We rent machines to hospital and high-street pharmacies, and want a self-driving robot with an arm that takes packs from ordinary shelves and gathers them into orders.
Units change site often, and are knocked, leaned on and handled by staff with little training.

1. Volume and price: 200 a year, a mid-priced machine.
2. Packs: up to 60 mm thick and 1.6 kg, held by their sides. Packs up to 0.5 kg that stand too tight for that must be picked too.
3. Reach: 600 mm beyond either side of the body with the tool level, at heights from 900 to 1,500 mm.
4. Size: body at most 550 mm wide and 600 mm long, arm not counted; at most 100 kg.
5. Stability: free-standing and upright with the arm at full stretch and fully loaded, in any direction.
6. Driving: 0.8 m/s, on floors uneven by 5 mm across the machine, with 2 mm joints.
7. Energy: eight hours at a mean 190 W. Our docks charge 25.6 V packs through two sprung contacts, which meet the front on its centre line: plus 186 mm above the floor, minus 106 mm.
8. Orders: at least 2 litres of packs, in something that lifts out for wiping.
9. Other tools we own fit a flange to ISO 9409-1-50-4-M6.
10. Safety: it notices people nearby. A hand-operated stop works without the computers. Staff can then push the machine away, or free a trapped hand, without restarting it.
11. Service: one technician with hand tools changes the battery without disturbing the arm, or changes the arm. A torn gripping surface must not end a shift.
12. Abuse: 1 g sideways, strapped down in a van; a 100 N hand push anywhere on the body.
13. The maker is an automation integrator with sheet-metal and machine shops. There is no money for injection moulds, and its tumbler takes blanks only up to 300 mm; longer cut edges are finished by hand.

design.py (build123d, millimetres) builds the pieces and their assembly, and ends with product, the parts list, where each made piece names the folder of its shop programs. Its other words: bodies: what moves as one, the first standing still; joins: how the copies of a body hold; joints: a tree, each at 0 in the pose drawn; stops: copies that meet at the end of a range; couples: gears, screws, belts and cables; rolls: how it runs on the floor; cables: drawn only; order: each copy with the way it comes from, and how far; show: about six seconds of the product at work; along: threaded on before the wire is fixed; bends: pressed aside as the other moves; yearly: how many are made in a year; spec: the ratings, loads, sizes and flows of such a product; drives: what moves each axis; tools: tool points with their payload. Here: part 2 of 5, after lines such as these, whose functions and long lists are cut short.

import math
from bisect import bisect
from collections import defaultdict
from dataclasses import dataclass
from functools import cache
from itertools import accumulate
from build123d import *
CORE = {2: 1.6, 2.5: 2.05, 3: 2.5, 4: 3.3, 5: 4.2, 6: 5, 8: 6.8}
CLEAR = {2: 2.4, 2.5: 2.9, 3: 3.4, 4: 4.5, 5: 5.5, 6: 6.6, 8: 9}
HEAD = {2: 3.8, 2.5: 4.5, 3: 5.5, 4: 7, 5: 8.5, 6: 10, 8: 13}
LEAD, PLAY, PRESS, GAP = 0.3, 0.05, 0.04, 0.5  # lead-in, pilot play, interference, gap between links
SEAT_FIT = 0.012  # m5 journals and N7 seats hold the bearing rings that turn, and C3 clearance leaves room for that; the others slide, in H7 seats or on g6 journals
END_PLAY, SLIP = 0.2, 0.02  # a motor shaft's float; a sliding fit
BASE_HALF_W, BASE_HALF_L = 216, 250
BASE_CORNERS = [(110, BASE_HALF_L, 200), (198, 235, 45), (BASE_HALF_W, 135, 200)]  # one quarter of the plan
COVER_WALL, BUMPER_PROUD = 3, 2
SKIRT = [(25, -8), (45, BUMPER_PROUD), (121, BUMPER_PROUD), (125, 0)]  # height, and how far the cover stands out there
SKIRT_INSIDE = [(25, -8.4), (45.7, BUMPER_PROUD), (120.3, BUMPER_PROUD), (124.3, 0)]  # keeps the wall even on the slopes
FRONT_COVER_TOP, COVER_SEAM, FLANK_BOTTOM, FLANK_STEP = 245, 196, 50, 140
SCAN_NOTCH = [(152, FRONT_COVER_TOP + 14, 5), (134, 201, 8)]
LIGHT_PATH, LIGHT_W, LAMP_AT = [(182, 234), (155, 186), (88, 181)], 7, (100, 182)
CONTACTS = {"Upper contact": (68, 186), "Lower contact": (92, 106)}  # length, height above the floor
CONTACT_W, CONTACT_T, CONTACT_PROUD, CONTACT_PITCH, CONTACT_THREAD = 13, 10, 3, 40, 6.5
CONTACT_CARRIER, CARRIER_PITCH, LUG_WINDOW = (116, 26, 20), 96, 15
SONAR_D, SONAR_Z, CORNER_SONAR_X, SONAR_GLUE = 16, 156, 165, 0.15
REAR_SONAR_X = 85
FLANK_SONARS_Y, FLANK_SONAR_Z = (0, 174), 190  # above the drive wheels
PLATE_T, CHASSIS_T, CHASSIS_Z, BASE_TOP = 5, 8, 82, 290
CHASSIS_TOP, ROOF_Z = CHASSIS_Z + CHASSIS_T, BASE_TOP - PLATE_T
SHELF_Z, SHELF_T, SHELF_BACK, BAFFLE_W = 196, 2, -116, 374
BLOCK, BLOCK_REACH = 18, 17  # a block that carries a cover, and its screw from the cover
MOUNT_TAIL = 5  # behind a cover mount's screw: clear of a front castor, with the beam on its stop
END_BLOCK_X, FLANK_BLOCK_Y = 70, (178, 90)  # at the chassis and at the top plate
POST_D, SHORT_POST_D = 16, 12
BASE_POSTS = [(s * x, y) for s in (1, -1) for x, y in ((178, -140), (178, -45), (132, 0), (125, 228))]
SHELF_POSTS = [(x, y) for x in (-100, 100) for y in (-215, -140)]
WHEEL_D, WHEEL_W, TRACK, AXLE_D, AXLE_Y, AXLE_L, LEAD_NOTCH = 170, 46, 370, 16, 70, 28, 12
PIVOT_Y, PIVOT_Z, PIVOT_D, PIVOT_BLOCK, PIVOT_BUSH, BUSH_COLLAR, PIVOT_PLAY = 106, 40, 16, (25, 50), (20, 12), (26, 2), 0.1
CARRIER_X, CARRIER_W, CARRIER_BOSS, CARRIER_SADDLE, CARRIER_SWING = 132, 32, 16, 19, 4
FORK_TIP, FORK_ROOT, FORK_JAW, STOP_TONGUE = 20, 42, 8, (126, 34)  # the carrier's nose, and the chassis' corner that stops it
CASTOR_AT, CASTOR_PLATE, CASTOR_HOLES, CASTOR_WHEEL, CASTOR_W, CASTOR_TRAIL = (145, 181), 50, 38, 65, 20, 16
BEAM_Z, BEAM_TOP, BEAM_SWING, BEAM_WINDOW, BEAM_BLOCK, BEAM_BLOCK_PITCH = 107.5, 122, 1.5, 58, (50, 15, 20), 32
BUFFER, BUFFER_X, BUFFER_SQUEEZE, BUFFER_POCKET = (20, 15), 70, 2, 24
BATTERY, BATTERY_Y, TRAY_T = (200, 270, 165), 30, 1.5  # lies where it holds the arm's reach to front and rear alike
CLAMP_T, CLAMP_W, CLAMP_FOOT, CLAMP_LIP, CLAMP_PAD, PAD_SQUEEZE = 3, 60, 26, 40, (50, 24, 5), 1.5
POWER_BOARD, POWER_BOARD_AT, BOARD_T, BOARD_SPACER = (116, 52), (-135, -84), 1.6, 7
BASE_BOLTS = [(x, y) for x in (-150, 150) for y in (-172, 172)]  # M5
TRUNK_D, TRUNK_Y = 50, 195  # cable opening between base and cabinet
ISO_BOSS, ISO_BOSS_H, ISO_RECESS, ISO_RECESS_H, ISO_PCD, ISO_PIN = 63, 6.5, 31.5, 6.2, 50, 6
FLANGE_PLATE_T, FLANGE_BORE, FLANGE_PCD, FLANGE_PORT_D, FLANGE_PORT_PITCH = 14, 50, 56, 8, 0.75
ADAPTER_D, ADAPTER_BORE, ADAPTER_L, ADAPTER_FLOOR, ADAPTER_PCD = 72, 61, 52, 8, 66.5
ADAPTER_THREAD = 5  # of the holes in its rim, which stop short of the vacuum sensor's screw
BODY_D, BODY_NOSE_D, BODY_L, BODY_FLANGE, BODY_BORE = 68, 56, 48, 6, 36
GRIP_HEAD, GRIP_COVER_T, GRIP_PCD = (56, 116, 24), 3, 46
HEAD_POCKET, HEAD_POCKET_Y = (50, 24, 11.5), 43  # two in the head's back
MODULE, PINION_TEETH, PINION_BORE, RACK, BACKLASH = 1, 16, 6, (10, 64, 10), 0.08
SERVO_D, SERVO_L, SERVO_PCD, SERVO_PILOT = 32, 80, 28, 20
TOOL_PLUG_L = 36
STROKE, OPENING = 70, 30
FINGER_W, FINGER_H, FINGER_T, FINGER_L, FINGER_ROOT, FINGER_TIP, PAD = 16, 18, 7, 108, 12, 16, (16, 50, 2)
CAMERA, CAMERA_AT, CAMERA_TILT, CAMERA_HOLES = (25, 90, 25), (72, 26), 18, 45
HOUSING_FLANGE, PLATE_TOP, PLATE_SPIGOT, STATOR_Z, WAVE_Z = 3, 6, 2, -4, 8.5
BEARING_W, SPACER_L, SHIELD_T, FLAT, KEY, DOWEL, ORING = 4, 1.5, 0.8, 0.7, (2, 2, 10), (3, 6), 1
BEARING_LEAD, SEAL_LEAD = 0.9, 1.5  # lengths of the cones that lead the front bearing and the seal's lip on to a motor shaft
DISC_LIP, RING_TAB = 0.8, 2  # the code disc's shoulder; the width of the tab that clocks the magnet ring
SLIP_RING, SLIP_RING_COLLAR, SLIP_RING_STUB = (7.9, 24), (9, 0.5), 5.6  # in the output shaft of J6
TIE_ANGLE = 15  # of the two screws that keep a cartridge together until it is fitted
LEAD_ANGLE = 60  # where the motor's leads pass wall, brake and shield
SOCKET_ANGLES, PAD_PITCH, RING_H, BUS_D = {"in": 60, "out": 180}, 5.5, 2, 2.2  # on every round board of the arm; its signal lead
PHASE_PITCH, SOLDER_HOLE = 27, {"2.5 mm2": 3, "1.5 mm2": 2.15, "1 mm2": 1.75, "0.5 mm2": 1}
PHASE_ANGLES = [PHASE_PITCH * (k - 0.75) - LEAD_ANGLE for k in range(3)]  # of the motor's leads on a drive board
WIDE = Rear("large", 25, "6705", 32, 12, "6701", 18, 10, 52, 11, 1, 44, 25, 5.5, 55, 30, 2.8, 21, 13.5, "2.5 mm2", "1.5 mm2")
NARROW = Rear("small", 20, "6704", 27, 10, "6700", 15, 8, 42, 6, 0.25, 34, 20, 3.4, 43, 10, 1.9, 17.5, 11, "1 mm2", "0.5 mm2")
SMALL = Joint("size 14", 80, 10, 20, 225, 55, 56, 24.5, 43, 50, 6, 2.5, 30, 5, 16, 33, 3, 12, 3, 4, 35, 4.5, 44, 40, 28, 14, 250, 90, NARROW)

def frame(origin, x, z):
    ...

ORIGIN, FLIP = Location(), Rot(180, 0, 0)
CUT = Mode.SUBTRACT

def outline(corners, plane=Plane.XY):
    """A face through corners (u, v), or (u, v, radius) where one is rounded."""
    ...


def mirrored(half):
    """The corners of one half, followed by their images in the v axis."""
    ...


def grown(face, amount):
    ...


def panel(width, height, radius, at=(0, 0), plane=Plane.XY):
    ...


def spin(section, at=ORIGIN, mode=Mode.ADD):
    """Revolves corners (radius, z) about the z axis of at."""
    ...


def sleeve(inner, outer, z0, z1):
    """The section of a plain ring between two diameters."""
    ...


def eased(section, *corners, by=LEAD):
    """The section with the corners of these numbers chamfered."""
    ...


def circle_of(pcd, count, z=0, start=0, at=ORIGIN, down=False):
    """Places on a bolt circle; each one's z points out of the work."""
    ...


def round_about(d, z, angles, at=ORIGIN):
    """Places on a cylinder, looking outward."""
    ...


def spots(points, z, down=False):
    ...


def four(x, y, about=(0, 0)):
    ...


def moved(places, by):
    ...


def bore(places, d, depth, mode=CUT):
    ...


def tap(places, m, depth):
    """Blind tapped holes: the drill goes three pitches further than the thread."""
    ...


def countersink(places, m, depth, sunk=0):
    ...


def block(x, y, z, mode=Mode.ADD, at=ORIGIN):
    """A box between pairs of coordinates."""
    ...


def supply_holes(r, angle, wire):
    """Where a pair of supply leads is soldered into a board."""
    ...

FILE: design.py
def motor_shaft_section(j):
    """The gear's end steps down twice, so that the front bearing passes the seal's track without touching it, and the seal's lip the flat.
    Plain inside where the wave generator is pressed on; one bearing at its rear end steadies the output shaft."""
    r, end, seat, way = (j.rear.shaft_d + SEAT_FIT) / 2, j.rear.journal_d / 2, (j.rear.tube_bearing_d - SEAT_FIT) / 2, j.rear.tube_bearing_d / 2 - 1
    step, front, nose = j.wall_z - BEARING_W - 0.5, BEARING_W - PLATE_SPIGOT, (j.rear.nose_d + PRESS) / 2
    return eased([(seat, j.shaft_end), (end, j.shaft_end), (end, step), (r, step), (r, STATOR_Z), (r + 1, STATOR_Z), (r + 1, -PLATE_SPIGOT), (r, -PLATE_SPIGOT),
                  (r, front), (end, front + BEARING_LEAD), (end, WAVE_Z - SEAL_LEAD), (end - 0.5, WAVE_Z), (nose, WAVE_Z), (nose, j.wave_top),
                  (way, j.wave_top), (way, j.shaft_end + BEARING_W), (seat, j.shaft_end + BEARING_W)], 0, 1, 3, 13, 14)


def key_place(j):
    """The key's underside, with z pointing out of the shaft."""
    return round_about(j.rear.shaft_d - 2.4, STATOR_Z - j.stator_l / 2, [0])[0]


def key_plan():
    with BuildSketch() as sketch:
        SlotOverall(KEY[2], KEY[0])
    return sketch.sketch


def shaft_flats(j):
    """The diameter that each is milled on, and its ends."""
    return [(j.rear.nose_d, WAVE_Z, j.wave_top), (j.rear.journal_d, j.shaft_end, j.wall_z - BEARING_W - 0.5)]


def make_motor_shaft(j):
    with BuildPart() as part:
        spin(motor_shaft_section(j))
        extrude(key_place(j) * key_plan(), KEY[1], mode=CUT)
        for d, *span in shaft_flats(j):
            block((d / 2 - FLAT, j.rear.shaft_d), (-10, 10), span, CUT)
    return part.part


def spacer_section(r):
    return sleeve(r.shaft_d + 0.1, r.shaft_d + 2.2, 0, SPACER_L)


def make_rotor_spacer(r):
    with BuildPart() as part:
        spin(spacer_section(r))
    return part.part


def output_shaft_section(j):
    """A stock tube: pressed into its flange, sliding in its bearing, and with a notched step for its magnet ring."""
    r, neck, journal = j.rear, j.spline_top - 2, j.shaft_end + BEARING_W + 1
    way, ring, slide, stock, press = r.way_d / 2, (r.ring_seat - PLAY) / 2, (r.tube_d - SLIP) / 2, (r.tube_d + 1) / 2, (r.tube_d + PLAY) / 2
    corners = [(way, j.magnet_z), (ring, j.magnet_z), (ring, j.magnet_z + RING_H), (slide, j.magnet_z + RING_H), (slide, journal), (stock, journal + 1), (stock, neck), (press, neck), (press, j.face + 2), (way, j.face + 2)]
    return eased(corners, 0, 1, 8, 9)


def make_output_shaft(j):
    with BuildPart() as part:
        spin(output_shaft_section(j))
        block((0, j.rear.tube_d), (-RING_TAB / 2, RING_TAB / 2), (j.magnet_z, j.magnet_z + RING_H), CUT)
    return part.part


def output_flange_section(j):
    tube, spigot, rim = j.rear.tube_d / 2, j.rear.spigot_d / 2 - PLAY / 2, j.pilot_d / 2 - 0.5
    return eased([(tube, j.spline_top - 2), (spigot, j.spline_top - 2), (spigot, j.spline_top), (rim, j.spline_top), (rim, j.face), (spigot, j.face), (spigot, j.face + 2), (tube, j.face + 2)], 0, 1, 4, 6)


def make_output_flange(j):
    with BuildPart() as part:
        spin(output_flange_section(j))
        bore(circle_of(j.out_pcd, 6, j.face), CLEAR[j.out_m], j.flange_t)
        bore(circle_of(j.out_pcd, 1, j.face, 90), DOWEL[0], j.flange_t)
        countersink(circle_of(j.out_pcd, 2, j.face, 30), 3, j.flange_t)
    return part.part


def lead_notch(r, z0, z1):
    block((r.pcd / 2 - r.lead_d / 2, r.brake_d), (-r.lead_d / 2, r.lead_d / 2), (z0, z1), CUT, Rot(0, 0, LEAD_ANGLE))


def make_shield(r):
    with BuildPart() as part:
        spin(sleeve(r.shaft_d + 3, r.brake_d, 0, SHIELD_T))
        bore(circle_of(r.pcd, 3, SHIELD_T), CLEAR[2.5], SHIELD_T)
        lead_notch(r, 0, SHIELD_T)
    return part.part


def make_drive_board(r):
    with BuildPart() as part:
        spin(sleeve(r.board_bore, r.board_d, 0, BOARD_T))
        bore(circle_of(r.pcd, 3, BOARD_T), 2.7, BOARD_T)
        supply_holes(r.pad_r, SOCKET_ANGLES["in"], WIDE.wire)
        supply_holes(r.pad_r, SOCKET_ANGLES["out"], r.wire)
        bore([Rot(0, 0, a) * Pos(r.phase_r, 0, BOARD_T) for a in PHASE_ANGLES], SOLDER_HOLE[r.phase_wire], BOARD_T)
    return part.part


def lead_way(r, lead):
    """Where a lead passes the board's bore and the shaft. lead: 1 plus, -1 minus, 0 signals."""
    return Rot(0, 0, 60 * lead or 180) * Pos(r.way_d / 5, 0, 0)


INSERT_LIP = 0.8
SLIP_RING_END = SMALL.board_top - INSERT_LIP - SMALL.magnet_z  # of its stub, from the shaft's rear end


def insert_section(r):
    """A rubber insert that snaps into a drive board's bore."""
    seat, lip = r.board_bore / 2 - 0.05, INSERT_LIP
    return [(0, -BOARD_T - lip), (seat - 0.2, -BOARD_T - lip), (seat + 0.4, -BOARD_T - 0.3), (seat + 0.4, -BOARD_T - 0.1), (seat, -BOARD_T - 0.1), (seat, 0), (seat + 0.6, 0), (seat + 0.6, lip), (0, lip)]


def make_lead_clamp(r):
    """Grips the three leads, so that they twist beyond it and not at their solder joints."""
    with BuildPart() as part:
        spin(insert_section(r))
        for lead in (1, -1, 0):
            bore([lead_way(r, lead) * Pos(0, 0, INSERT_LIP)], r.core_d if lead else BUS_D, BOARD_T + 2 * INSERT_LIP)
            block((0, r.board_bore / 2), (-0.1, 0.1), (-BOARD_T - INSERT_LIP, INSERT_LIP), CUT, lead_way(r, lead))
    return part.part


def make_slip_ring_grommet():
    """Holds the slip ring's stub still, and yields to its run-out."""
    with BuildPart() as part:
        spin(insert_section(NARROW))
        bore([Pos(0, 0, INSERT_LIP)], SLIP_RING_STUB - 0.3, BOARD_T + 2 * INSERT_LIP)
    return part.part


def make_slip_ring_case():
    """z = 0 is the rear end of the output shaft, which it is bonded into."""
    (d, length), (collar, t) = SLIP_RING, SLIP_RING_COLLAR
    with BuildPart() as part:
        spin(eased([(0, -t), (collar / 2, -t), (collar / 2, 0), (d / 2, 0), (d / 2, length), (0, length)], 4))
        bore([Pos(0, 0, length - 2)], SLIP_RING_STUB + 0.1, length)
    return part.part


def make_slip_ring_core():
    with BuildPart() as part:
        spin(eased(sleeve(0, SLIP_RING_STUB, SLIP_RING_END, SLIP_RING[1] - 2.1), 1))
    return part.part


def flatted_bore(d, z0, z1):
    """Leaves the flat in a bore that fits an end of a motor shaft."""
    half = math.sqrt(FLAT * (d - FLAT))
    block((d / 2 - FLAT + 0.02, d / 2 + 0.2), (-half - 0.1, half + 0.1), (z0, z1))


def make_circular_spline(j):
    r = j.pilot_d / 2
    with BuildPart() as part:
        spin([(r, PLATE_TOP + 0.8 * ORING), (r + 1.3 * ORING, PLATE_TOP + 0.8 * ORING), (r + 1.3 * ORING, PLATE_TOP), (j.ring_d / 2, PLATE_TOP), (j.ring_d / 2, j.gear_top), (r, j.gear_top)])
        bore(circle_of(j.fix_pcd, j.fix_n, j.gear_top) + circle_of(j.fix_pcd, 2, j.gear_top, TIE_ANGLE), CLEAR[j.fix_m], j.gear_h)
        bore(circle_of(j.fix_pcd, 2, j.gear_top, TIE_ANGLE), HEAD[j.fix_m] + 0.3, j.gear_top - j.tie_length - 0.3)
        bore(circle_of(j.fix_pcd, j.fix_n, j.gear_top), HEAD[j.fix_m] + 0.3, j.gear_top - j.fix_seat)
    return part.part


def spline_thread(j):
    """The depth of the output's tapped holes, which stop short of the grease."""
    return j.out_length - j.bulkhead_t - j.flange_t + 1


def make_flexspline(j):
    """The long cup, with the output bearing's inner ring; the wave generator runs in its mouth."""
    r, hole, top, floor = j.pilot_d / 2 - 0.1, j.rear.spigot_d / 2, j.spline_top, j.spline_top - spline_thread(j) - 1
    with BuildPart() as part:
        spin([(j.cup_d / 2, WAVE_Z - 0.5), (r, WAVE_Z - 0.5), (r, top), (hole + 1.3 * ORING, top), (hole + 1.3 * ORING, top - 0.8 * ORING), (hole, top - 0.8 * ORING), (hole, floor), (j.cup_d / 2, floor)])
        bore(circle_of(j.out_pcd, 6, top), j.out_m, spline_thread(j))
        bore(circle_of(j.out_pcd, 2, top, 30), 3, spline_thread(j))
    return part.part


def make_wave_generator(j):
    with BuildPart() as part:
        spin(sleeve(j.rear.nose_d, j.cup_d - 0.2, WAVE_Z, j.wave_top))
        flatted_bore(j.rear.nose_d, WAVE_Z, j.wave_top)
    return part.part


def make_stator(j):
    """Twelve wound teeth in a yoke."""
    with BuildPart() as part:
        spin(sleeve(j.stator_bore, j.stator_d, j.stator_end, STATOR_Z))
        for at in circle_of(j.stator_bore, 12):
            block((-1, (j.stator_d - j.stator_bore) / 2 - 3), (-0.6, 0.6), (j.stator_end, STATOR_Z), CUT, at)
    return part.part


def make_rotor(j):
    with BuildPart() as part:
        spin(sleeve(j.rear.shaft_d + PLAY, j.stator_bore - 1, j.stator_end, STATOR_Z))
        block((0, j.rear.shaft_d / 2 + 1), (-KEY[0] / 2, KEY[0] / 2), (j.stator_end, STATOR_Z), CUT)
    return part.part


def make_key():
    with BuildPart() as part:
        extrude(key_plan(), KEY[1])
    return part.part


def make_brake(r):
    with BuildPart() as part:
        spin(sleeve(r.shaft_d + 3, r.brake_d, 0, r.brake_h))
        spin(sleeve(r.shaft_d, r.pcd - 6, 1.5, 3.1), mode=CUT)
        bore(circle_of(r.pcd, 3, r.brake_h), CLEAR[2.5], r.brake_h)
        lead_notch(r, 0, r.brake_h)
    return part.part


def make_brake_disc(r):
    """Floats on the shaft's flat."""
    with BuildPart() as part:
        spin(sleeve(r.journal_d + PLAY, r.shaft_d + 2, 0.5, r.brake_h - 0.5))
        spin(sleeve(r.shaft_d, r.pcd - 7, 1.7, 2.9))
        flatted_bore(r.journal_d, 0.5, r.brake_h - 0.5)
    return part.part


def make_code_disc(r):
    """The motor's encoder is optical, so that the output's magnet ring, which lies in its recess, is the only field at the board.
    Its hub is bonded on the shaft's flat, with a shoulder on the shaft's end that sets the gap to the sensor."""
    recess, hub, way, seat, top = r.ring_d / 2 + GAP, (r.journal_d + PLAY) / 2, r.tube_bearing_d / 2 - 0.5, RING_H + GAP, 6.2
    with BuildPart() as part:
        spin([(recess, 0), (r.disc_d / 2, 0), (r.disc_d / 2, seat + 1.5), (r.shaft_d / 2 + 1, seat + 1.5), (r.shaft_d / 2 + 1, top), (hub, top), (hub, seat + DISC_LIP), (way, seat + DISC_LIP), (way, seat), (recess, seat)])
        flatted_bore(r.journal_d, seat, top)
    return part.part


def make_magnet_ring(r):
    """Bonded against the output shaft's shoulder; its tab lies in the notch."""
    with BuildPart() as part:
        spin(sleeve(r.ring_seat, r.ring_d, 0, RING_H))
        block((r.way_d / 2 + 0.1, r.tube_d / 2), ((SLIP - RING_TAB) / 2, (RING_TAB - SLIP) / 2), (0, RING_H))
    return part.part


def make_tube(inner, outer, length):
    """A bought ring, spacer or bush."""
    with BuildPart() as part:
        spin(sleeve(inner, outer, 0, length))
    return part.part


def make_race(bore_d, outside, outer):
    return make_tube(bore_d + 2.4, outside, BEARING_W) if outer else make_tube(bore_d, bore_d + 2.2, BEARING_W)


def make_o_ring(bore_d):
    with BuildPart() as part:
        Torus(bore_d / 2 + ORING / 2, ORING / 2)
    return part.part


# ================================================================ tool: z along it, x up
ADAPTER_SCREWS = dict(pcd=ADAPTER_PCD, count=6, start=30)
MOUNT_SCREWS = [p for z in (14, 40) for p in round_about(ADAPTER_D, z, (-36, 36))]
SENSOR, SENSOR_AT = (36, 16, 7), round_about(ADAPTER_D, 30, [90])[0]
GRIP_SCREWS = [(GRIP_PCD / 2 * math.cos(math.radians(a)), GRIP_PCD / 2 * math.sin(math.radians(a))) for a in (20, 160, 200, 340)]
GRIP_COVER_SCREWS = four(22, 42)
SERVO_WAY, SERVO_WAY_D = round_about(ADAPTER_D, 26, [180])[0], 13  # passes the servo's lead with its plug
SERVO_PLUG, SERVO_PLUG_NOSE, SERVO_PLUG_BARB, SERVO_LOOP = (6.5, 4.5), (5, 3.5), 0.4, 22  # in the servo's rear face; the lead's slack lies round the servo
RACK_IN = MODULE * (PINION_TEETH / 2 - 1)  # the racks' tips, from the axis
RACK_FLOOR = GRIP_HEAD[2] - RACK[2] - 0.1
FINGER_Y = OPENING / 2 + PAD[2]
FINGER_SCREWS = [(RACK_IN + 5.3, FINGER_Y + y) for y in (4, FINGER_W - 4)]
LUG = (RACK_IN + 1, RACK_IN + RACK[0] - 1.4)  # a finger's foot, which stays inside the rack's way
TEE_AT = frame((GRIP_HEAD[0] / 2, 25, GRIP_HEAD[2] - 8), (0, 0, 1), (1, 0, 0))
CAMERA_BACK = Pos(CAMERA_AT[0], 0, CAMERA_AT[1]) * Rot(0, -CAMERA_TILT, 0)


def adapter_section():
    spigot = ISO_RECESS / 2 - PLAY / 2
    return eased([(10, -5), (spigot, -5), (spigot, 0), (ADAPTER_D / 2, 0), (ADAPTER_D / 2, ADAPTER_L), (ADAPTER_BORE / 2, ADAPTER_L), (ADAPTER_BORE / 2, ADAPTER_FLOOR), (10, ADAPTER_FLOOR)], 1, 3, 4, 5)


def make_tool_adapter():
    with BuildPart() as part:
        spin(adapter_section())
        bore(circle_of(ISO_PCD, 4, ADAPTER_FLOOR, 45), CLEAR[6], ADAPTER_FLOOR)
        bore(circle_of(ISO_PCD, 1, ADAPTER_FLOOR), ISO_PIN, ADAPTER_FLOOR)
        tap(circle_of(z=ADAPTER_L, **ADAPTER_SCREWS), 2.5, ADAPTER_THREAD)
        bore(MOUNT_SCREWS, 3, 7)
        bore([SENSOR_AT * Pos(x, 0, 0) for x in (-12, 12)], 3, 7)
        bore([SERVO_WAY], SERVO_WAY_D, 7)
    return part.part


def gripper_body_section():
    spigot = ADAPTER_BORE / 2 - PLAY / 2
    return eased([(spigot - 2.5, -2), (spigot, -2), (spigot, 0), (ADAPTER_D / 2, 0), (ADAPTER_D / 2, BODY_FLANGE), (BODY_D / 2, BODY_FLANGE + 4), (BODY_D / 2, BODY_L - 20, 20), (BODY_NOSE_D / 2, BODY_L - 4), (BODY_NOSE_D / 2, BODY_L),
                  (BODY_BORE / 2, BODY_L), (BODY_BORE / 2, BODY_L - 12), (spigot - 2.5, BODY_L - 21)], 1, 3, 8, 9)


def make_gripper_body():
    with BuildPart() as part:
        spin(gripper_body_section())
        bore(circle_of(z=BODY_L, **ADAPTER_SCREWS), 6, BODY_L - BODY_FLANGE)
        bore(circle_of(z=BODY_FLANGE, **ADAPTER_SCREWS), CLEAR[2.5], BODY_FLANGE)
        tap(spots(GRIP_SCREWS, BODY_L), 3, 8)
    return part.part


def grip_plan():
    return panel(*GRIP_HEAD[:2], 12)


def head_pockets():
    return [panel(*HEAD_POCKET[:2], 9, (0, s * HEAD_POCKET_Y)) for s in (1, -1)]


def make_gripper_head():
    h = GRIP_HEAD[2]
    with BuildPart() as part:
        extrude(grip_plan(), h)
        for pocket in head_pockets():
            extrude(pocket, HEAD_POCKET[2], mode=CUT)
        for s in (1, -1):
            block((s * (RACK_IN - 0.05), s * (RACK_IN + RACK[0] + 0.05)), (-GRIP_HEAD[1], GRIP_HEAD[1]), (RACK_FLOOR, h), CUT)
        bore([Pos(0, 0, h)], SERVO_PILOT, h)
        for places in (spots(GRIP_SCREWS, h), circle_of(SERVO_PCD, 2, h, 90)):
            bore(places, HEAD[3] + 0.5, h - 6)
            bore(places, CLEAR[3], h)
        tap(spots(GRIP_COVER_SCREWS, h), 3, 7)
        tap([TEE_AT], 5, 5)
    return part.part


def make_gripper_cover():
    """Keeps the racks in their ways; the ends of its slots stop the fingers."""
    with BuildPart() as part:
        extrude(grip_plan(), GRIP_COVER_T)
        for at in (ORIGIN, Rot(0, 0, 180)):
            block((LUG[0] - 0.3, LUG[1] + 0.3), (PAD[2], PAD[2] + STROKE / 2 + FINGER_W), (0, GRIP_COVER_T), CUT, at)
        countersink(spots(GRIP_COVER_SCREWS, GRIP_COVER_T), 3, GRIP_COVER_T)
    return part.part


PINION_HUB = (3, RACK_FLOOR - 0.4, GRIP_HEAD[2] - 0.5)  # the hub's end, the teeth's start and end


def pinion_section():
    z0, z1, z2 = PINION_HUB
    r, hub = MODULE * (PINION_TEETH / 2 + 1), MODULE * (PINION_TEETH / 2 - 1.5)
    return eased([(PINION_BORE / 2, z0), (hub, z0), (hub, z1), (r, z1), (r, z2), (PINION_BORE / 2, z2)], 1)


def tooth_gap():
    """The gap between two involute teeth, about the x axis."""
    pitch = MODULE * PINION_TEETH / 2
    base, root = pitch * math.cos(math.radians(20)), pitch - 1.25 * MODULE
    involute = lambda r: math.sqrt((r / base) ** 2 - 1) - math.acos(base / r)
    half = lambda r: (math.pi * MODULE / 2 + BACKLASH) / (2 * pitch) + involute(r) - involute(pitch)
    flank = [(r * math.cos(half(r)), r * math.sin(half(r))) for r in (base + (pitch + 1.2 * MODULE - base) * k / 4 for k in range(5))]
    other, foot = [(x, -y) for x, y in flank], (root * math.cos(half(base)), root * math.sin(half(base)))
    with BuildSketch() as sketch:
        with BuildLine():
            Spline(*flank)
            Line(flank[-1], other[-1])
            Spline(*other)
            Polyline(other[0], (foot[0], -foot[1]), foot, flank[0])
        make_face()
    return sketch.sketch


def pinion_screw():
    return round_about(MODULE * (PINION_TEETH - 3), 8, [0])[0]


def make_pinion():
    with BuildPart() as part:
        spin(pinion_section())
        gap = tooth_gap()
        extrude([(Rot(0, 0, 360 / PINION_TEETH * k) * Pos(0, 0, PINION_HUB[1]) * gap).face() for k in range(PINION_TEETH)], RACK[2], mode=CUT)
        bore([pinion_screw()], 4, 5)
    return part.part


RACK_END, RACK_GAPS = FINGER_Y + FINGER_W, range(-9, 8)


def make_rack():
    slope, pitch_line = math.tan(math.radians(20)), RACK_IN + MODULE
    with BuildPart() as part:
        block((RACK_IN, RACK_IN + RACK[0]), (RACK_END - RACK[1], RACK_END), (0, RACK[2]))
        for k in RACK_GAPS:
            y, half = (k + 0.5) * math.pi * MODULE, math.pi * MODULE / 4 + BACKLASH / 2
            corners = [(pitch_line + u, y + s * (half - slope * u)) for u, s in ((-1.1 * MODULE, -1), (1.25 * MODULE, -1), (1.25 * MODULE, 1), (-1.1 * MODULE, 1))]
            extrude(outline(corners), RACK[2], mode=CUT)
        bore(spots(FINGER_SCREWS, RACK[2]), 3, RACK[2])
    return part.part


def finger_plan():
    """The finger seen from above; z = 0 is the rack's face."""
    inner, back, outer, tip = FINGER_Y, FINGER_Y + FINGER_T, FINGER_Y + FINGER_W, FINGER_L - FINGER_TIP
    return outline([(inner, 0), (outer, 0), (outer, FINGER_ROOT), (back, FINGER_ROOT + 12, 10), (back, tip - 9, 10), (outer, tip), (outer, FINGER_L), (inner, FINGER_L)], Plane.YZ)


FINGER_CLEAR = GRIP_COVER_T + GAP
FINGER_END = Pos(0, FINGER_Y + FINGER_W / 2, FINGER_L)
FINGER_PORT = frame((FINGER_H / 2, FINGER_Y + FINGER_W / 2, FINGER_L - 10), (0, 0, -1), (1, 0, 0))


def make_finger():
    with BuildPart() as part:
        extrude(Pos(-FINGER_H / 2, 0, 0) * finger_plan(), FINGER_H / 2 + LUG[1], dir=(1, 0, 0))
        block((FINGER_H / 2, LUG[1]), (0, STROKE), (FINGER_ROOT, FINGER_L), CUT)
        block((-FINGER_H / 2, LUG[0]), (0, STROKE), (0, FINGER_CLEAR), CUT)
        bore(spots(FINGER_SCREWS, FINGER_ROOT), CLEAR[3], FINGER_ROOT)
        tap([FINGER_END], 5, 5)  # for the cup
        bore([FINGER_END], CORE[5], 12)
        tap([FINGER_PORT], 3, 4)  # for the vacuum tube
        bore([FINGER_PORT], CORE[3], FINGER_H / 2)
    return part.part


def make_finger_pad():
    with BuildPart() as part:
        extrude(panel(*PAD[:2], 2), PAD[2])
    return part.part


MOUNT_WALL, MOUNT_SEAT, MOUNT_ARC, MOUNT_CHEEK, MOUNT_CHEEK_Y = 5, 3, 90, 6, 13
# One cheek runs back into a horn, which lies along the camera's cable; a tie round both takes the loop's pull off the plug
CAMERA_LEAD_D, LEAD_TIE_AT, LEAD_TIE_W, HORN_ENDS, HORN_NIB = 4, frame((78, -MOUNT_CHEEK_Y, -12), (0, 1, 0), (3, 0, 4)), 2.5, (-4, 12), 1.5

def make_camera_mount():
    r = ADAPTER_D / 2
    back = [(CAMERA_BACK * Pos(u, 0, w)).position for u, w in ((-13, 0), (13, 0), (13, -MOUNT_WALL), (-13, -MOUNT_WALL))]
    chin = (CAMERA_BACK * Pos(-13, 0, CAMERA[2] - 3)).position
    (tip, knee), top, under = HORN_ENDS, CAMERA_LEAD_D / 2, CAMERA_LEAD_D / 2 + MOUNT_CHEEK
    horn = [(LEAD_TIE_AT * Pos(0, v, w)).position for v, w in ((under, knee), (under, 0), (under + HORN_NIB, 0), (under + HORN_NIB, tip), (top, tip), (top, knee))]
    with BuildPart() as part:
        revolve(Rot(0, 0, -MOUNT_ARC / 2) * outline(sleeve(ADAPTER_D - 6, ADAPTER_D + 2 * MOUNT_SEAT, 2, ADAPTER_L - 4), Plane.XZ), Axis.Z, MOUNT_ARC)
        extrude(outline([(p.X, p.Z) for p in back], Plane.XZ), 30, both=True)
        for y in (-MOUNT_CHEEK_Y, MOUNT_CHEEK_Y):
            extrude(outline([(r - 3, 2), (back[2].X, back[2].Z), (back[1].X, back[1].Z), (back[0].X, back[0].Z), (chin.X, chin.Z), (r - 3, ADAPTER_L - 6)], Plane.XZ.offset(y)), MOUNT_CHEEK / 2, both=True)
        extrude(outline([(p.X, p.Z) for p in (back[2], back[3], *horn)], Plane.XZ.offset(MOUNT_CHEEK_Y)), MOUNT_CHEEK / 2, both=True)
        spin(sleeve(0, ADAPTER_D, 0, ADAPTER_L), mode=CUT)
        bore(moved(MOUNT_SCREWS, MOUNT_SEAT), CLEAR[3], MOUNT_SEAT + 2)
        bore([CAMERA_BACK * Pos(0, s * CAMERA_HOLES / 2, 0) for s in (1, -1)], CLEAR[3], MOUNT_WALL)
    return part.part


def make_lead_tie():
    """Drawn tight round the horn and the cable on it."""
    r, half = CAMERA_LEAD_D / 2, MOUNT_CHEEK / 2
    loop = outline([(0, r - half * math.tan(2 * math.atan(r / half)), r), *mirrored([(half, r), (half, r + MOUNT_CHEEK)])])
    with BuildPart() as part:
        extrude(grown(loop, 1), LEAD_TIE_W)
        extrude(loop, LEAD_TIE_W, mode=CUT)
    return part.part


def make_camera():
    with BuildPart() as part:
        extrude(panel(*CAMERA[:2], 11), CAMERA[2])
        bore(spots([(0, y) for y in (-32, -15, 0, 18, 33)], CAMERA[2]), 9, 1)
        bore(spots([(0, s * CAMERA_HOLES / 2) for s in (1, -1)], 0, True), 3, 4)
    return part.part


def make_servo():
    with BuildPart() as part:
        spin([(0, -SERVO_L), (SERVO_D / 2, -SERVO_L), (SERVO_D / 2, 0), (SERVO_PILOT / 2 - PLAY / 2, 0), (SERVO_PILOT / 2 - PLAY / 2, 2), (PINION_BORE / 2 + 0.03, 2), (PINION_BORE / 2 + 0.03, -12), (0, -12)])
        bore(circle_of(SERVO_PCD, 2, 0, 90), 3, 6)
        (d, deep), rear = SERVO_PLUG_NOSE, Pos(0, 0, -SERVO_L)
        spin([(0, 0), (d / 2 + PLAY, 0), (d / 2 + PLAY, deep - 1.6), (d / 2 + 1, deep - 1.6), (d / 2 + 1, deep + 0.2), (0, deep + 0.2)], rear, CUT)
    return part.part


def make_servo_plug():
    """An angled plug that latches in its socket."""
    (head, h), (d, deep) = SERVO_PLUG, SERVO_PLUG_NOSE
    r, barb = d / 2, d / 2 + SERVO_PLUG_BARB
    with BuildPart() as part:
        spin([(0, -h), (head / 2, -h), (head / 2, 0), (r, 0), (r, deep - 1.5), (barb, deep - 1.5), (barb, deep - 1.2), (r - 0.2, deep), (r - 0.6, deep), (r - 0.6, 0), (0, 0)])
        for at in (Rot(0, 0, 45), Rot(0, 0, 135)):
            block((-d, d), (-0.5, 0.5), (0, deep), CUT, at)
    return part.part


def make_servo_shaft():
    with BuildPart() as part:
        spin(sleeve(0, PINION_BORE - 0.02, -11.9, GRIP_HEAD[2] - 2))
        block((PINION_BORE / 2 - 0.5, PINION_BORE), (-3, 3), (PINION_HUB[0], GRIP_HEAD[2]), CUT)
    return part.part


def make_cup():
    """A bellows cup on its M5 nipple."""
    with BuildPart() as part:
        spin([(1, -4), (2.5, -4), (2.5, 0), (5.5, 0), (5.5, 5), (8.5, 8), (6, 11), (8.5, 14), (6.5, 16), (10, 20), (9, 20), (4.5, 16), (1, 15)])
    return part.part


def make_elbow_fitting(m, d, length):
    """A swivelling push-in elbow; its tube leaves along x."""
    with BuildPart() as part:
        spin([(0, -0.8 * m - 0.5), (m / 2, -0.8 * m - 0.5), (m / 2, 0), (d / 2 - 1, 0), (d / 2 - 1, d / 2 + 1), (0, d / 2 + 1)])
        bore([Pos(length - d / 2, 0, d / 2 + 1) * Rot(0, 90, 0)], d, length, Mode.ADD)
        bore([Pos(length - d / 2, 0, d / 2 + 1) * Rot(0, 90, 0)], m - 1.5, length - d / 2 + 1)
        bore([Pos(0, 0, d / 2 + 1)], m - 1.5, d)
    return part.part


def make_tube_branch():
    """A push-in branch on a closed stud; its tubes lie along x."""
    with BuildPart() as part:
        spin([(0, -4.5), (2.5, -4.5), (2.5, 0), (4.5, 0), (4.5, 6.5), (0, 6.5)])
        spin(sleeve(0, 11, -5.5, 18.5), Pos(0, 0, 6.5) * Rot(0, 90, 0))
        bore([Pos(18.5, 0, 6.5) * Rot(0, 90, 0)], 4, 24)
        bore([Pos(-1, -6, 6.5) * Rot(90, 0, 0)], 2.5, 6)
    return part.part


def make_vacuum_sensor():
    with BuildPart() as part:
        extrude(panel(*SENSOR[:2], 2), SENSOR[2])
        bore(spots([(-12, 0), (12, 0)], SENSOR[2]), CLEAR[3], SENSOR[2])
    return part.part


def make_wrist_button():
    with BuildPart() as part:
        spin([(0, -10), (FLANGE_PORT_D / 2, -10), (FLANGE_PORT_D / 2, 0), (6, 0), (6, 1), (4, 1.6), (0, 1.6)])
    return part.part


def make_tool_socket():
    """An angled M8 socket with its plug, which points along the tool."""
    with BuildPart() as part:
        spin([(0, -10), (FLANGE_PORT_D / 2, -10), (FLANGE_PORT_D / 2, 0), (5, 0), (5, 23), (0, 23)])
        spin([(0, 0), (4.5, 0), (4.5, 14), (5.5, 14), (5.5, TOOL_PLUG_L - 4), (3.5, TOOL_PLUG_L), (0, TOOL_PLUG_L)], Pos(0, 0, 17) * Rot(0, -90, 0))
    return part.part


# ================================================================ base
@cache
def base_plan(out=0):
    quarter = [(x, -y, r) for x, y, r in BASE_CORNERS]
    return grown(outline(mirrored(quarter + BASE_CORNERS[::-1])), out)


def base_skin(levels, wall=0):
    return [Pos(0, 0, z) * base_plan(out - wall) for z, out in levels]


def end_cover(top):
    """The shell of the front or rear cover, drawn at the front."""
    loft(base_skin(SKIRT + [(top, 0)]), ruled=True)
    loft(base_skin(SKIRT_INSIDE + [(top, 0)], COVER_WALL), ruled=True, mode=CUT)
    split(bisect_by=Plane.XZ.offset(COVER_SEAM))


FRONT = Plane.XZ.offset(BASE_HALF_L + 5)  # front openings are drawn here, and cut toward the rear


def light_slot(width):
    with BuildSketch() as sketch:
        with BuildLine():
            FilletPolyline(*LIGHT_PATH, radius=36)
            offset(amount=width / 2, side=Side.BOTH)
        make_face()
    return sketch.sketch


SONAR_HOLE, CONTACT_HOLES = SONAR_D + 0.1, [(s * CONTACT_PITCH / 2, 0) for s in (1, -1)]


def contact_slot(name):
    length, z = CONTACTS[name]
    return panel(length + 1, CONTACT_W + 1, 4.5, (0, z))


def contact_seat(name):
    """The back of a charging contact, with z looking out."""
    z = CONTACTS[name][1]
    return Location(Plane.XZ.offset(BASE_HALF_L + BUMPER_PROUD * (z < SKIRT[2][0]) + CONTACT_PROUD - CONTACT_T)) * Pos(0, z, 0)


CARRIER_UNDER = CONTACTS["Lower contact"][1] - CHASSIS_TOP  # one carrier stands on the chassis, the other hangs under the shelf
CARRIER_SCREWS = [Pos(s * CARRIER_PITCH / 2, -CARRIER_UNDER, -CONTACT_CARRIER[2] / 2) * Rot(90, 0, 0) for s in (1, -1)]
REAR_SONARS = [Location(Plane.XZ.offset(BASE_HALF_L)) * Pos(s * REAR_SONAR_X, SONAR_Z, 0) for s in (1, -1)]


def corner_sonar(side):
    """On the slanted face of the front cover."""
    (x0, y0, _), (x1, y1, _) = BASE_CORNERS[:2]
    slope = (y0 - y1) / (x1 - x0)
    return frame((side * CORNER_SONAR_X, slope * (CORNER_SONAR_X - x0) - y0, SONAR_Z), (0, 0, 1), (side * slope, -1, 0))


def flank_sonar(side, y):
    """On the flat of a flank, or on its slanted rear end."""
    (x1, y1, _), (x0, y0, _) = BASE_CORNERS[1:]
    slope = (x0 - x1) / (y1 - y0) if y > y0 else 0
    way = Vector(side, slope, 0)
    return frame(Vector(side * (x0 - slope * (y - y0)), y, FLANK_SONAR_Z) + way.normalized() * BUMPER_PROUD, (0, 0, 1), way)


def carrier_screws(name):
    return [tuple((contact_seat(name) * p).position)[:2] for p in CARRIER_SCREWS]


def front_openings():
    with BuildSketch() as sketch:
        add(outline(mirrored(SCAN_NOTCH)))
        add(light_slot(LIGHT_W))
        add(light_slot(LIGHT_W).mirror(Plane.YZ))
        with Locations((0, SONAR_Z)):
            Circle(SONAR_HOLE / 2)
        for name in CONTACTS:
            add(contact_slot(name))
    return sketch.sketch


def make_front_cover():
    with BuildPart() as part:
        end_cover(FRONT_COVER_TOP)
        extrude(FRONT * front_openings(), 80, dir=(0, 1, 0), mode=CUT)
        bore([corner_sonar(s) for s in (1, -1)], SONAR_HOLE, 2 * COVER_WALL)
    return part.part


def make_rear_cover():
    with BuildPart() as part:
        end_cover(ROOF_Z - GAP)
        bore(cover_screws(ends(-1), (0, -1, 0)), CLEAR[4], COVER_WALL)
        bore(REAR_SONARS, SONAR_HOLE, COVER_WALL + 1)
    return part.part


def flank_outline():
    end, top = COVER_SEAM - 1, ROOF_Z - GAP
    return outline([(-end, FLANK_BOTTOM, 20), (end, FLANK_BOTTOM, 20), (end, top), (-FLANK_STEP + 30, top, 20), (-FLANK_STEP - 10, FRONT_COVER_TOP, 20), (-end, FRONT_COVER_TOP, 4)])


def make_flank(side):
    with BuildPart() as part:
        extrude(base_plan(BUMPER_PROUD), BASE_TOP)
        extrude(base_plan(BUMPER_PROUD - COVER_WALL), BASE_TOP, mode=CUT)
        extrude(Plane.YZ * flank_outline(), BASE_HALF_W + 10, mode=Mode.INTERSECT)
        bore(cover_screws(flanks(1), (1, 0, 0)), CLEAR[4], COVER_WALL)
        bore([flank_sonar(1, y) for y in FLANK_SONARS_Y], SONAR_HOLE, COVER_WALL + 1)
        if side < 0:
            mirror(about=Plane.YZ, mode=Mode.REPLACE)
    return part.part


def make_light_guide(side):
    def layer(width, outer, inner):
        with BuildPart() as piece:
            extrude(base_plan(outer), BASE_TOP)
            extrude(base_plan(inner), BASE_TOP, mode=CUT)
            extrude(FRONT * light_slot(width), 60, dir=(0, 1, 0), mode=Mode.INTERSECT)
        return piece.part

    with BuildPart() as part:
        add([layer(LIGHT_W - 0.6, 0.5, -COVER_WALL - 1), layer(LIGHT_W + 6, -COVER_WALL, -COVER_WALL - 2.5)])
        bore([lamp_place(1)], 9, 10.5, Mode.ADD)
        bore([lamp_place(1)], 5.1, 9)
        if side < 0:
            mirror(about=Plane.YZ, mode=Mode.REPLACE)
    return part.part


def lamp_place(side):
    return frame((side * LAMP_AT[0], -BASE_HALF_L + 15, LAMP_AT[1]), (1, 0, 0), (0, 1, 0))


def contact_threads():
    """Two for the carrier's screws, and the middle one for the lead's lug."""
    return spots([*CONTACT_HOLES, (0, 0)], 0, True)


def make_contact(name):
    with BuildPart() as part:
        extrude(panel(CONTACTS[name][0], CONTACT_W, 4), CONTACT_T)
        bore(contact_threads(), 4, CONTACT_THREAD)
        bore(contact_threads(), CORE[4], CONTACT_T - 2.2)
    return part.part


LUG_T, LUG_BARREL, LUG_WINDOW_AT, LUG_SEAT = 1, Pos(0, -6.2, 0), Pos(0, -2, 0), Rot(0, 180, 0)


def make_contact_carrier():
    """Insulates a contact, and takes the docking push to the frame"""
    length, h, t = CONTACT_CARRIER
    with BuildPart() as part:
        block((-length / 2, length / 2), (-CARRIER_UNDER, h - CARRIER_UNDER), (-t, 0))
        bore(spots(CONTACT_HOLES, 0), CLEAR[4], t)
        bore([LUG_WINDOW_AT], LUG_WINDOW, t)
        bore(CARRIER_SCREWS, 5, h)
    return part.part


def make_ring_lug():
    """Bent square, so that its lead leaves along z."""
    with BuildPart() as part:
        spin(sleeve(4.3, 8, 0, LUG_T))
        block((-2, 2), (-7, -3), (0, LUG_T))
        block((-2, 2), (-8, -7), (0, 5))
        spin(sleeve(0, 4, 4, 11), LUG_BARREL)
    return part.part


def make_cover_block(tail=BLOCK / 2):
    """Glued to a front cover, and screwed to the frame."""
    with BuildPart() as part:
        block((-BLOCK / 2, BLOCK / 2), (-BLOCK_REACH, tail), (-BLOCK, 0))
        bore([ORIGIN], 4, BLOCK)
    return part.part


MOUNT_FACE = frame((0, -BLOCK_REACH, -BLOCK / 2), (1, 0, 0), (0, -1, 0))


def make_cover_mount():
    """Stays on the frame; the rear cover and the flanks are screwed to it from outside."""
    with BuildPart() as part:
        add(make_cover_block(MOUNT_TAIL))
        tap([MOUNT_FACE], 4, 9)
    return part.part


def end_blocks(way, out):
    return [(s * END_BLOCK_X, way * (BASE_HALF_L + out - COVER_WALL - BLOCK_REACH)) for s in (1, -1)]


def ends(way):
    """Where the blocks of an end cover stand, at the chassis and at the top."""
    return end_blocks(way, BUMPER_PROUD), end_blocks(way, 0)


def flanks(side):
    """Where a flank's blocks stand. The lower ones lie against its slanted ends, and are turned with them."""
    (x1, y1, _), (x0, y0, _) = BASE_CORNERS[1:]
    slant, (low, high), inward = math.atan2(x0 - x1, y1 - y0), FLANK_BLOCK_Y, COVER_WALL + BLOCK_REACH - BUMPER_PROUD
    x, y = x0 - (low - y0) * math.tan(slant) - inward * math.cos(slant), low - inward * math.sin(slant)
    return [(side * x, s * y, side * s * math.degrees(slant)) for s in (1, -1)], [(side * (x0 - inward), s * high) for s in (1, -1)]


def against(way, points, z, down=False):
    """Places of blocks whose covers lie that way."""
    up = Vector(0, 0, -1 if down else 1)
    return [frame((x, y, z), up.cross(Vector(way)), up) * Rot(0, 0, sum(turn)) for x, y, *turn in points]


def cover_screws(levels, way):
    return moved([at * MOUNT_FACE for points, z in zip(levels, (CHASSIS_Z, ROOF_Z)) for at in against(way, points, z)], COVER_WALL)


@dataclass(frozen=True)
class Unit:
    """A bought box that two M4 screws hold, from its underside or through its feet"""

    bought: str
    size: tuple
    at: tuple
    grams: int
    finish: str
    feet: bool = False

    holes = property(lambda u: [(s * (u.size[0] / 2 + (UNIT_FOOT[0] / 2 if u.feet else -10)), 0) for s in (1, -1)])
    screws = property(lambda u: [(u.at[0] + x, u.at[1] + y) for x, y in u.holes])


UNIT_FOOT = (11, 16, 3)
UNITS = {
    "Wheel driver": Unit("two-axis servo driver 24 V 2 x 15 A, CAN, with two-channel safe-stop input (SS1, then STO), brake outputs, and a release input that feeds the brakes", (70, 32, 150), (155, -90), 420, "black paint"),
    "Control fuse": Unit("blade fuse holder with 15 A fuse", (60, 24, 30), (136, -45), 40, "black plastic"),
    "Navigation computer": Unit("navigation controller 24 V 15 W, with 12 V sensor outputs, two 20 mA lamp outputs and watchdog outputs", (120, 64, 30), (0, -154), 380, "dark grey paint"),
    "Vacuum pump": Unit("diaphragm vacuum pump 24 V 25 W, 25 l/min, with run input, on rubber mounts", (130, 64, 84), (-30, -70), 1100, "black paint", True),
    "Vacuum valve": Unit("manifold of four 3/2 solenoid valves 24 V 1 W, with filter", (60, 24, 44), (-60, 10), 140, "aluminium", True),
    "Converter": Unit("DC-DC converter 24 V to 12 V 100 W", (110, 74, 32), (40, 70), 380, "aluminium", True),
    "Contactor": Unit("two-pole DC contactor 60 A with mirror contact, coil 24 V 4 W, and two fused outlets of 30 A", (70, 48, 64), (-88, 180), 320, "black plastic", True),
    "Minus bar": Unit("covered bus bar 100 A, with a stud and six screws", (60, 24, 30), (-70, 100), 70, "black plastic", True),
    "Brake chopper": Unit("shunt regulator for a 24 V bus, holds 30.5 V, 50 W, 800 W for 1 s, with its resistor", (70, 48, 36), (88, 180), 200, "aluminium", True),
    "Vision computer": Unit("fanless vision computer 24 V 60 W", (200, 150, 62), (0, -40), 2300, "dark grey paint"),
    "Network switch": Unit("5-port Ethernet switch with wireless link 12 V 6 W", (100, 70, 28), (-48, 90), 260, "blue paint"),
    "Safety relay": Unit("two-channel safety relay 24 V 2 W, with two inputs, reset, feedback, outputs at once and after 0.5 s, and a break contact", (84, 23, 100), (58, 90), 210, "yellow plastic"),
}


def make_unit(name):
    u = UNITS[name]
    with BuildPart() as part:
        extrude(panel(*u.size[:2], 4), u.size[2])
        if "computer" in name or name in ("Converter", "Brake chopper"):  # cooling fins
            for k in range(int(u.size[0] // 12) - 1):
                block((-u.size[0] / 2 + 12 * k + 10, -u.size[0] / 2 + 12 * k + 17), (-u.size[1], u.size[1]), (u.size[2] - 8, u.size[2]), CUT)
        if u.feet:
            extrude(panel(u.size[0] + 2 * UNIT_FOOT[0], UNIT_FOOT[1], 3), UNIT_FOOT[2])
        bore(spots(u.holes, 0, True), CLEAR[4] if u.feet else 4, 9)
    return part.part


FRONT_CASTORS = [(s * CASTOR_AT[0], -CASTOR_AT[1]) for s in (-1, 1)]
BEAM_AT, BEAM_BLOCK_IN = Pos(0, -CASTOR_AT[1], BEAM_Z), CARRIER_W / 2 + BUSH_COLLAR[1] + PIVOT_PLAY  # beam and blocks are drawn about the pivot
BEAM_BLOCKS = [BEAM_AT * Pos(0, s * (BEAM_BLOCK_IN + BEAM_BLOCK[1] / 2), 0) for s in (1, -1)]
BEAM_BLOCK_FEET = spots([(s * BEAM_BLOCK_PITCH / 2, 0) for s in (1, -1)], CHASSIS_TOP - BEAM_Z, True)
BEAM_SCREWS = [tuple((at * p).position)[:2] for at in BEAM_BLOCKS for p in BEAM_BLOCK_FEET]
BUFFERS = [(s * BUFFER_X, -CASTOR_AT[1]) for s in (1, -1)]
CLAMP_SCREWS = four(18, BATTERY[1] / 2 + CLAMP_T + 15, (0, BATTERY_Y))
POWER_PORTS = {name: (-40 + 16 * k, 19) for k, name in enumerate(("battery", "navigation", "relay", "vision", "converter", "pump"))} | {"charger": (-40, -19)}
POLE_PITCH = {"battery": 5, "charger": 7.92}  # an XT30 and a wide JST VH: neither lead fits an outlet, or the other's socket
POWER_BOARD_HOLES = four(POWER_BOARD[0] / 2 - 4, POWER_BOARD[1] / 2 - 4)
POWER_BOARD_PLACE = Pos(*POWER_BOARD_AT, CHASSIS_TOP + BOARD_SPACER) * Rot(0, 0, 90)
POWER_BOARD_FEET = [POWER_BOARD_PLACE * p for p in spots(POWER_BOARD_HOLES, -BOARD_SPACER)]
MOUNTED = {"Rear cover": (ends(1), (0, 1, 0)), "Left flank": (flanks(-1), (-1, 0, 0)), "Right flank": (flanks(1), (1, 0, 0))}
LOWER_MOUNTS, UPPER_MOUNTS = ([p for levels, _ in MOUNTED.values() for p in levels[k]] for k in (0, 1))
CHASSIS_BOXES = ends(-1)[0] + UNITS["Wheel driver"].screws + UNITS["Control fuse"].screws
SCANNER_HOLES = [(-22, 0), (22, 0)]


CARRIER_IN = CARRIER_X - CARRIER_W / 2 - BUSH_COLLAR[1]  # the inner bush's collar
PIVOT_BLOCKS = [Pos(s * (CARRIER_IN - PIVOT_PLAY - PIVOT_BLOCK[0] / 2), PIVOT_Y, PIVOT_Z) for s in (1, -1)]
PIVOT_BLOCK_TOP = spots([(0, y) for y in (-15, 15)], CHASSIS_Z - PIVOT_Z)
PIVOT_SCREWS = [tuple((at * p).position)[:2] for at in PIVOT_BLOCKS for p in PIVOT_BLOCK_TOP]
CARRIER_SHIFT = STOP_TONGUE[0] - CARRIER_X + CARRIER_W / 2 + 1  # so far out, a carrier is clear of its stop and lifts out


def wheel_bay():
    """The cut-out for the right wheel, its lead, its carrier and its castor."""
    tyre, pad, (x, y) = TRACK / 2 - WHEEL_W / 2 - 4, CASTOR_PLATE / 2, STOP_TONGUE
    front, rear, near, far = AXLE_Y - WHEEL_D / 2 - 7, AXLE_Y + WHEEL_D / 2 + 7, CASTOR_AT[1] - pad - 10, CASTOR_AT[1] + pad + 7
    inner, outer = CARRIER_X - pad - 3, CARRIER_X + pad + CARRIER_SHIFT + 2
    notch = [(CARRIER_IN - LEAD_NOTCH * deep, AXLE_Y + s * LEAD_NOTCH / 2, 3) for deep, s in ((0, -1), (1, -1), (1, 1), (0, 1))]
    return [(BASE_HALF_L, front), (tyre, front, 6), (tyre, FORK_TIP - 6, 3), (x, FORK_TIP - 6, 3), (x, y, 1), (CARRIER_IN, y, 1), *notch,
            (CARRIER_IN, near, 3), (inner, near, 3), (inner, far, 4), (outer, far, 4), (outer, rear, 3), (BASE_HALF_L, rear)]


def make_chassis():
    """The floor of the base"""
    t = CHASSIS_T
    with BuildPart() as part:
        extrude(base_plan(-COVER_WALL + 1), t)
        for side in (1, -1):
            extrude(outline([(side * x, *rest) for x, *rest in wheel_bay()][::side]), t, dir=(0, 0, 1), mode=CUT)
        for at in FRONT_CASTORS:
            extrude(panel(BEAM_WINDOW, BEAM_WINDOW, 4, at), t, mode=CUT)
        bore(spots(BASE_POSTS + BEAM_SCREWS, t), CLEAR[6], t)
        bore(spots(BUFFERS, t), 6, t)
        bore(spots(SHELF_POSTS + carrier_screws("Lower contact"), t), CLEAR[5], t)
        bore(spots(CHASSIS_BOXES, t), CLEAR[4], t)
        countersink(spots(LOWER_MOUNTS, t), 4, t)
        countersink(spots(PIVOT_SCREWS, t), 8, t)
        bore(spots(CLAMP_SCREWS, t), 5, t)
        bore(moved(POWER_BOARD_FEET, -CHASSIS_Z), 2.5, t)
    return part.part


def make_top_plate():
    with BuildPart() as part:
        extrude(base_plan(), PLATE_T)
        extrude(panel(200, 220, 20, (0, 25)), PLATE_T, mode=CUT)
        bore([Pos(0, TRUNK_Y, PLATE_T)], TRUNK_D, PLATE_T)
        bore(spots(REAR_SCREWS, PLATE_T), 10, PLATE_T)  # for a key to the rear panel's screws
        countersink(spots(BASE_POSTS, PLATE_T), 6, PLATE_T)
        countersink(spots(UPPER_MOUNTS, PLATE_T), 4, PLATE_T)
        bore(spots(BASE_BOLTS, PLATE_T), 5, PLATE_T)
    return part.part


POSTS = {"Base post": (POST_D, ROOF_Z - CHASSIS_TOP, 6), "Short post": (SHORT_POST_D, SHELF_Z - CHASSIS_TOP, 5)}
POST_THREAD = 14


def post_section(name):
    return eased(sleeve(0, POSTS[name][0], 0, POSTS[name][1]), 1, 2, by=0.5)


def make_post(name):
    with BuildPart() as part:
        spin(post_section(name))
        tap([FLIP, Pos(0, 0, POSTS[name][1])], POSTS[name][2], POST_THREAD)
    return part.part


ALONG_X, ALONG_Y = Rot(0, 90, 0), Rot(-90, 0, 0)
PIVOT_SET_SCREW = Pos(0, -PIVOT_BLOCK[1] / 2, 0) * Rot(90, 0, 0)
PIVOT_HALF = CARRIER_X + CARRIER_W / 2 + BUSH_COLLAR[1] + PIVOT_PLAY
SHAFT_WASHER = (8.4, 24, 2)


def make_pivot_block():
    """Hangs under the chassis, and holds the pivot shaft"""
    t, w = PIVOT_BLOCK
    with BuildPart() as part:
        block((-t / 2, t / 2), (-w / 2, w / 2), (-CARRIER_BOSS, CHASSIS_Z - PIVOT_Z))
        bore([ALONG_X * Pos(0, 0, t / 2)], PIVOT_D, t)
        tap(PIVOT_BLOCK_TOP, 8, 19)
        bore([PIVOT_SET_SCREW], 6, w / 2)
    return part.part


def pivot_shaft_section():
    return eased(sleeve(0, PIVOT_D - PLAY, -PIVOT_HALF, PIVOT_HALF), 1, 2, by=1)


def make_pivot_shaft():
    with BuildPart() as part:
        spin(pivot_shaft_section())
        tap([Pos(0, 0, -PIVOT_HALF) * FLIP, Pos(0, 0, PIVOT_HALF)], 8, 16)
    return part.part


def bush_section():
    """Its bore closes by PRESS as it goes into the carrier; z = 0 is under its collar."""
    (d, length), (collar, t) = PIVOT_BUSH, BUSH_COLLAR
    inner, outer = (PIVOT_D + PRESS) / 2, (d + PRESS) / 2
    return eased([(inner, -length), (outer, -length), (outer, 0), (collar / 2, 0), (collar / 2, t), (inner, t)], 0, 1, 4, 5)


def make_pivot_bush():
    with BuildPart() as part:
        spin(bush_section())
    return part.part


# A wheel carrier is drawn about its pivot.
CARRIER_AXLE, CARRIER_PAD = Pos(0, AXLE_Y - PIVOT_Y, WHEEL_D / 2 - PIVOT_Z), Pos(0, CASTOR_AT[1] - PIVOT_Y, CHASSIS_Z - PIVOT_Z)
CARRIER_TOP, PAD_START = CARRIER_AXLE.position.Z + CARRIER_SADDLE, CARRIER_PAD.position.Y - CASTOR_PLATE / 2 - 4
AXLE_SCREWS = [(s * 8, CARRIER_AXLE.position.Y) for s in (1, -1)]
PAD_SCREWS = [CARRIER_PAD * p for p in spots(four(CASTOR_HOLES / 2, CASTOR_HOLES / 2), 0, True)]


def carrier_side():
    """The wheel carrier seen along the axle. Its forked nose meets the chassis at each end of its swing."""
    tip, root, r, swing = FORK_TIP - PIVOT_Y, FORK_ROOT - PIVOT_Y, CARRIER_BOSS, math.radians(CARRIER_SWING)
    under, over = ((z - PIVOT_Z - s * tip * math.sin(swing)) / math.cos(swing) for z, s in ((CHASSIS_Z, -1), (CHASSIS_TOP, 1)))
    pad, end = CARRIER_PAD.position.Z, CARRIER_PAD.position.Y + CASTOR_PLATE / 2 + 1
    return outline([(-r, -r, r - 1), (r, -r, r - 1), (r + 10, r, 20), (PAD_START, pad, 7), (end, pad), (end, CARRIER_TOP), (tip, CARRIER_TOP), (tip, over), (root, over, 6.5), (root, under, 6.5),
                    (tip, under), (tip, under - FORK_JAW), (root, under - FORK_JAW - 6, 20)], Plane.YZ)


def make_wheel_carrier():
    with BuildPart() as part:
        extrude(carrier_side(), CASTOR_PLATE / 2, both=True)
        for s in (1, -1):
            block((s * CARRIER_W / 2, s * CASTOR_PLATE), (-PIVOT_Y, PAD_START), (-PIVOT_Z, CARRIER_TOP), CUT)
        bore([CARRIER_AXLE * ALONG_X * Pos(0, 0, CARRIER_W / 2)], AXLE_D, CARRIER_W)
        bore([ALONG_X * Pos(0, 0, CARRIER_W / 2)], PIVOT_BUSH[0], CARRIER_W)
        bore(spots(AXLE_SCREWS, CARRIER_TOP), 6, CARRIER_SADDLE)
        tap(PAD_SCREWS, 5, 12)
    return part.part


# The beam's underside meets the inner edge of a window in the chassis at each end of its swing.
BEAM_UNDER = (CHASSIS_TOP - BEAM_Z) * math.cos(math.radians(BEAM_SWING)) + (CASTOR_AT[0] - BEAM_WINDOW / 2) * math.sin(math.radians(BEAM_SWING))
BEAM_PAD, BEAM_PAD_IN, BUFFER_SEAT = CHASSIS_Z - BEAM_Z, CASTOR_AT[0] - CASTOR_PLATE / 2, CHASSIS_TOP + BUFFER[1] - BUFFER_SQUEEZE - BEAM_Z
BEAM_PAD_SCREWS = spots([p for x, _ in FRONT_CASTORS for p in four(CASTOR_HOLES / 2, CASTOR_HOLES / 2, (x, 0))], BEAM_PAD, True)
BUFFER_POCKETS = spots([(x, 0) for x, _ in BUFFERS], BEAM_UNDER, True)


def beam_plan():
    half = [(BEAM_PAD_IN - 12, CARRIER_W / 2, 12), (BEAM_PAD_IN - 3, CASTOR_PLATE / 2, 3), (BEAM_PAD_IN + CASTOR_PLATE, CASTOR_PLATE / 2, 3)]
    return outline(mirrored([(x, -y, r) for x, y, r in half] + half[::-1]))


def make_castor_beam():
    """Lies over the chassis; a pad at each end reaches down through it to a castor."""
    with BuildPart() as part:
        extrude(Pos(0, 0, BEAM_PAD) * beam_plan(), BEAM_TOP - CHASSIS_Z)
        block((-BEAM_PAD_IN, BEAM_PAD_IN), (-CASTOR_PLATE, CASTOR_PLATE), (BEAM_PAD, BEAM_UNDER), CUT)
        bore([ALONG_Y * Pos(0, 0, CARRIER_W / 2)], PIVOT_BUSH[0], CARRIER_W)
        bore(BUFFER_POCKETS, BUFFER_POCKET, BUFFER_SEAT - BEAM_UNDER)
        tap(BEAM_PAD_SCREWS, 5, 12)
    return part.part


def make_beam_block():
    w, t, top = BEAM_BLOCK
    with BuildPart() as part:
        block((-w / 2, w / 2), (-t / 2, t / 2), (CHASSIS_TOP - BEAM_Z, top))
        bore([ALONG_Y * Pos(0, 0, t / 2)], PIVOT_D, t)
        tap(BEAM_BLOCK_FEET, 6, POST_THREAD)
        bore([Pos(0, 0, top)], 6, top)
    return part.part


def beam_pin_section():
    half = BEAM_BLOCK_IN + BEAM_BLOCK[1]
    return eased(sleeve(0, PIVOT_D - PLAY, -half, half), 1, 2, by=1)


def make_beam_pin():
    with BuildPart() as part:
        spin(beam_pin_section())
    return part.part


def make_beam_buffer():
    d, h = BUFFER
    with BuildPart() as part:
        spin([(0, -CHASSIS_T), (3, -CHASSIS_T), (3, 0), (d / 2, 0), (d / 2, h, 1), (0, h)])
    return part.part


def make_hub_stator():
    """Axle and stator of a hub motor; z = 0 is the middle of the wheel."""
    seat, w, r = CARRIER_X + CARRIER_W / 2 - TRACK / 2, WHEEL_W / 2, AXLE_D / 2 - 0.015
    with BuildPart() as part:
        spin([(3, seat - AXLE_L), (r, seat - AXLE_L), (r, seat), (11, seat), (11, -w + 6), (58, -w + 6), (58, w - 6), (0, w - 6), (0, -w), (3, -w)])
        block((AXLE_D / 2 - 1, AXLE_D), (-8, 8), (seat - AXLE_L, seat), CUT)
    return part.part


def make_hub_wheel():
    w = WHEEL_W / 2
    with BuildPart() as part:
        spin([(11.05, -w + 2), (64, -w + 2), (64, -w), (WHEEL_D / 2, -w, 8), (WHEEL_D / 2, w, 8), (64, w), (64, w - 2), (0, w - 2), (0, w - 5.9), (58.1, w - 5.9), (58.1, -w + 5.9), (11.05, -w + 5.9)])
    return part.part
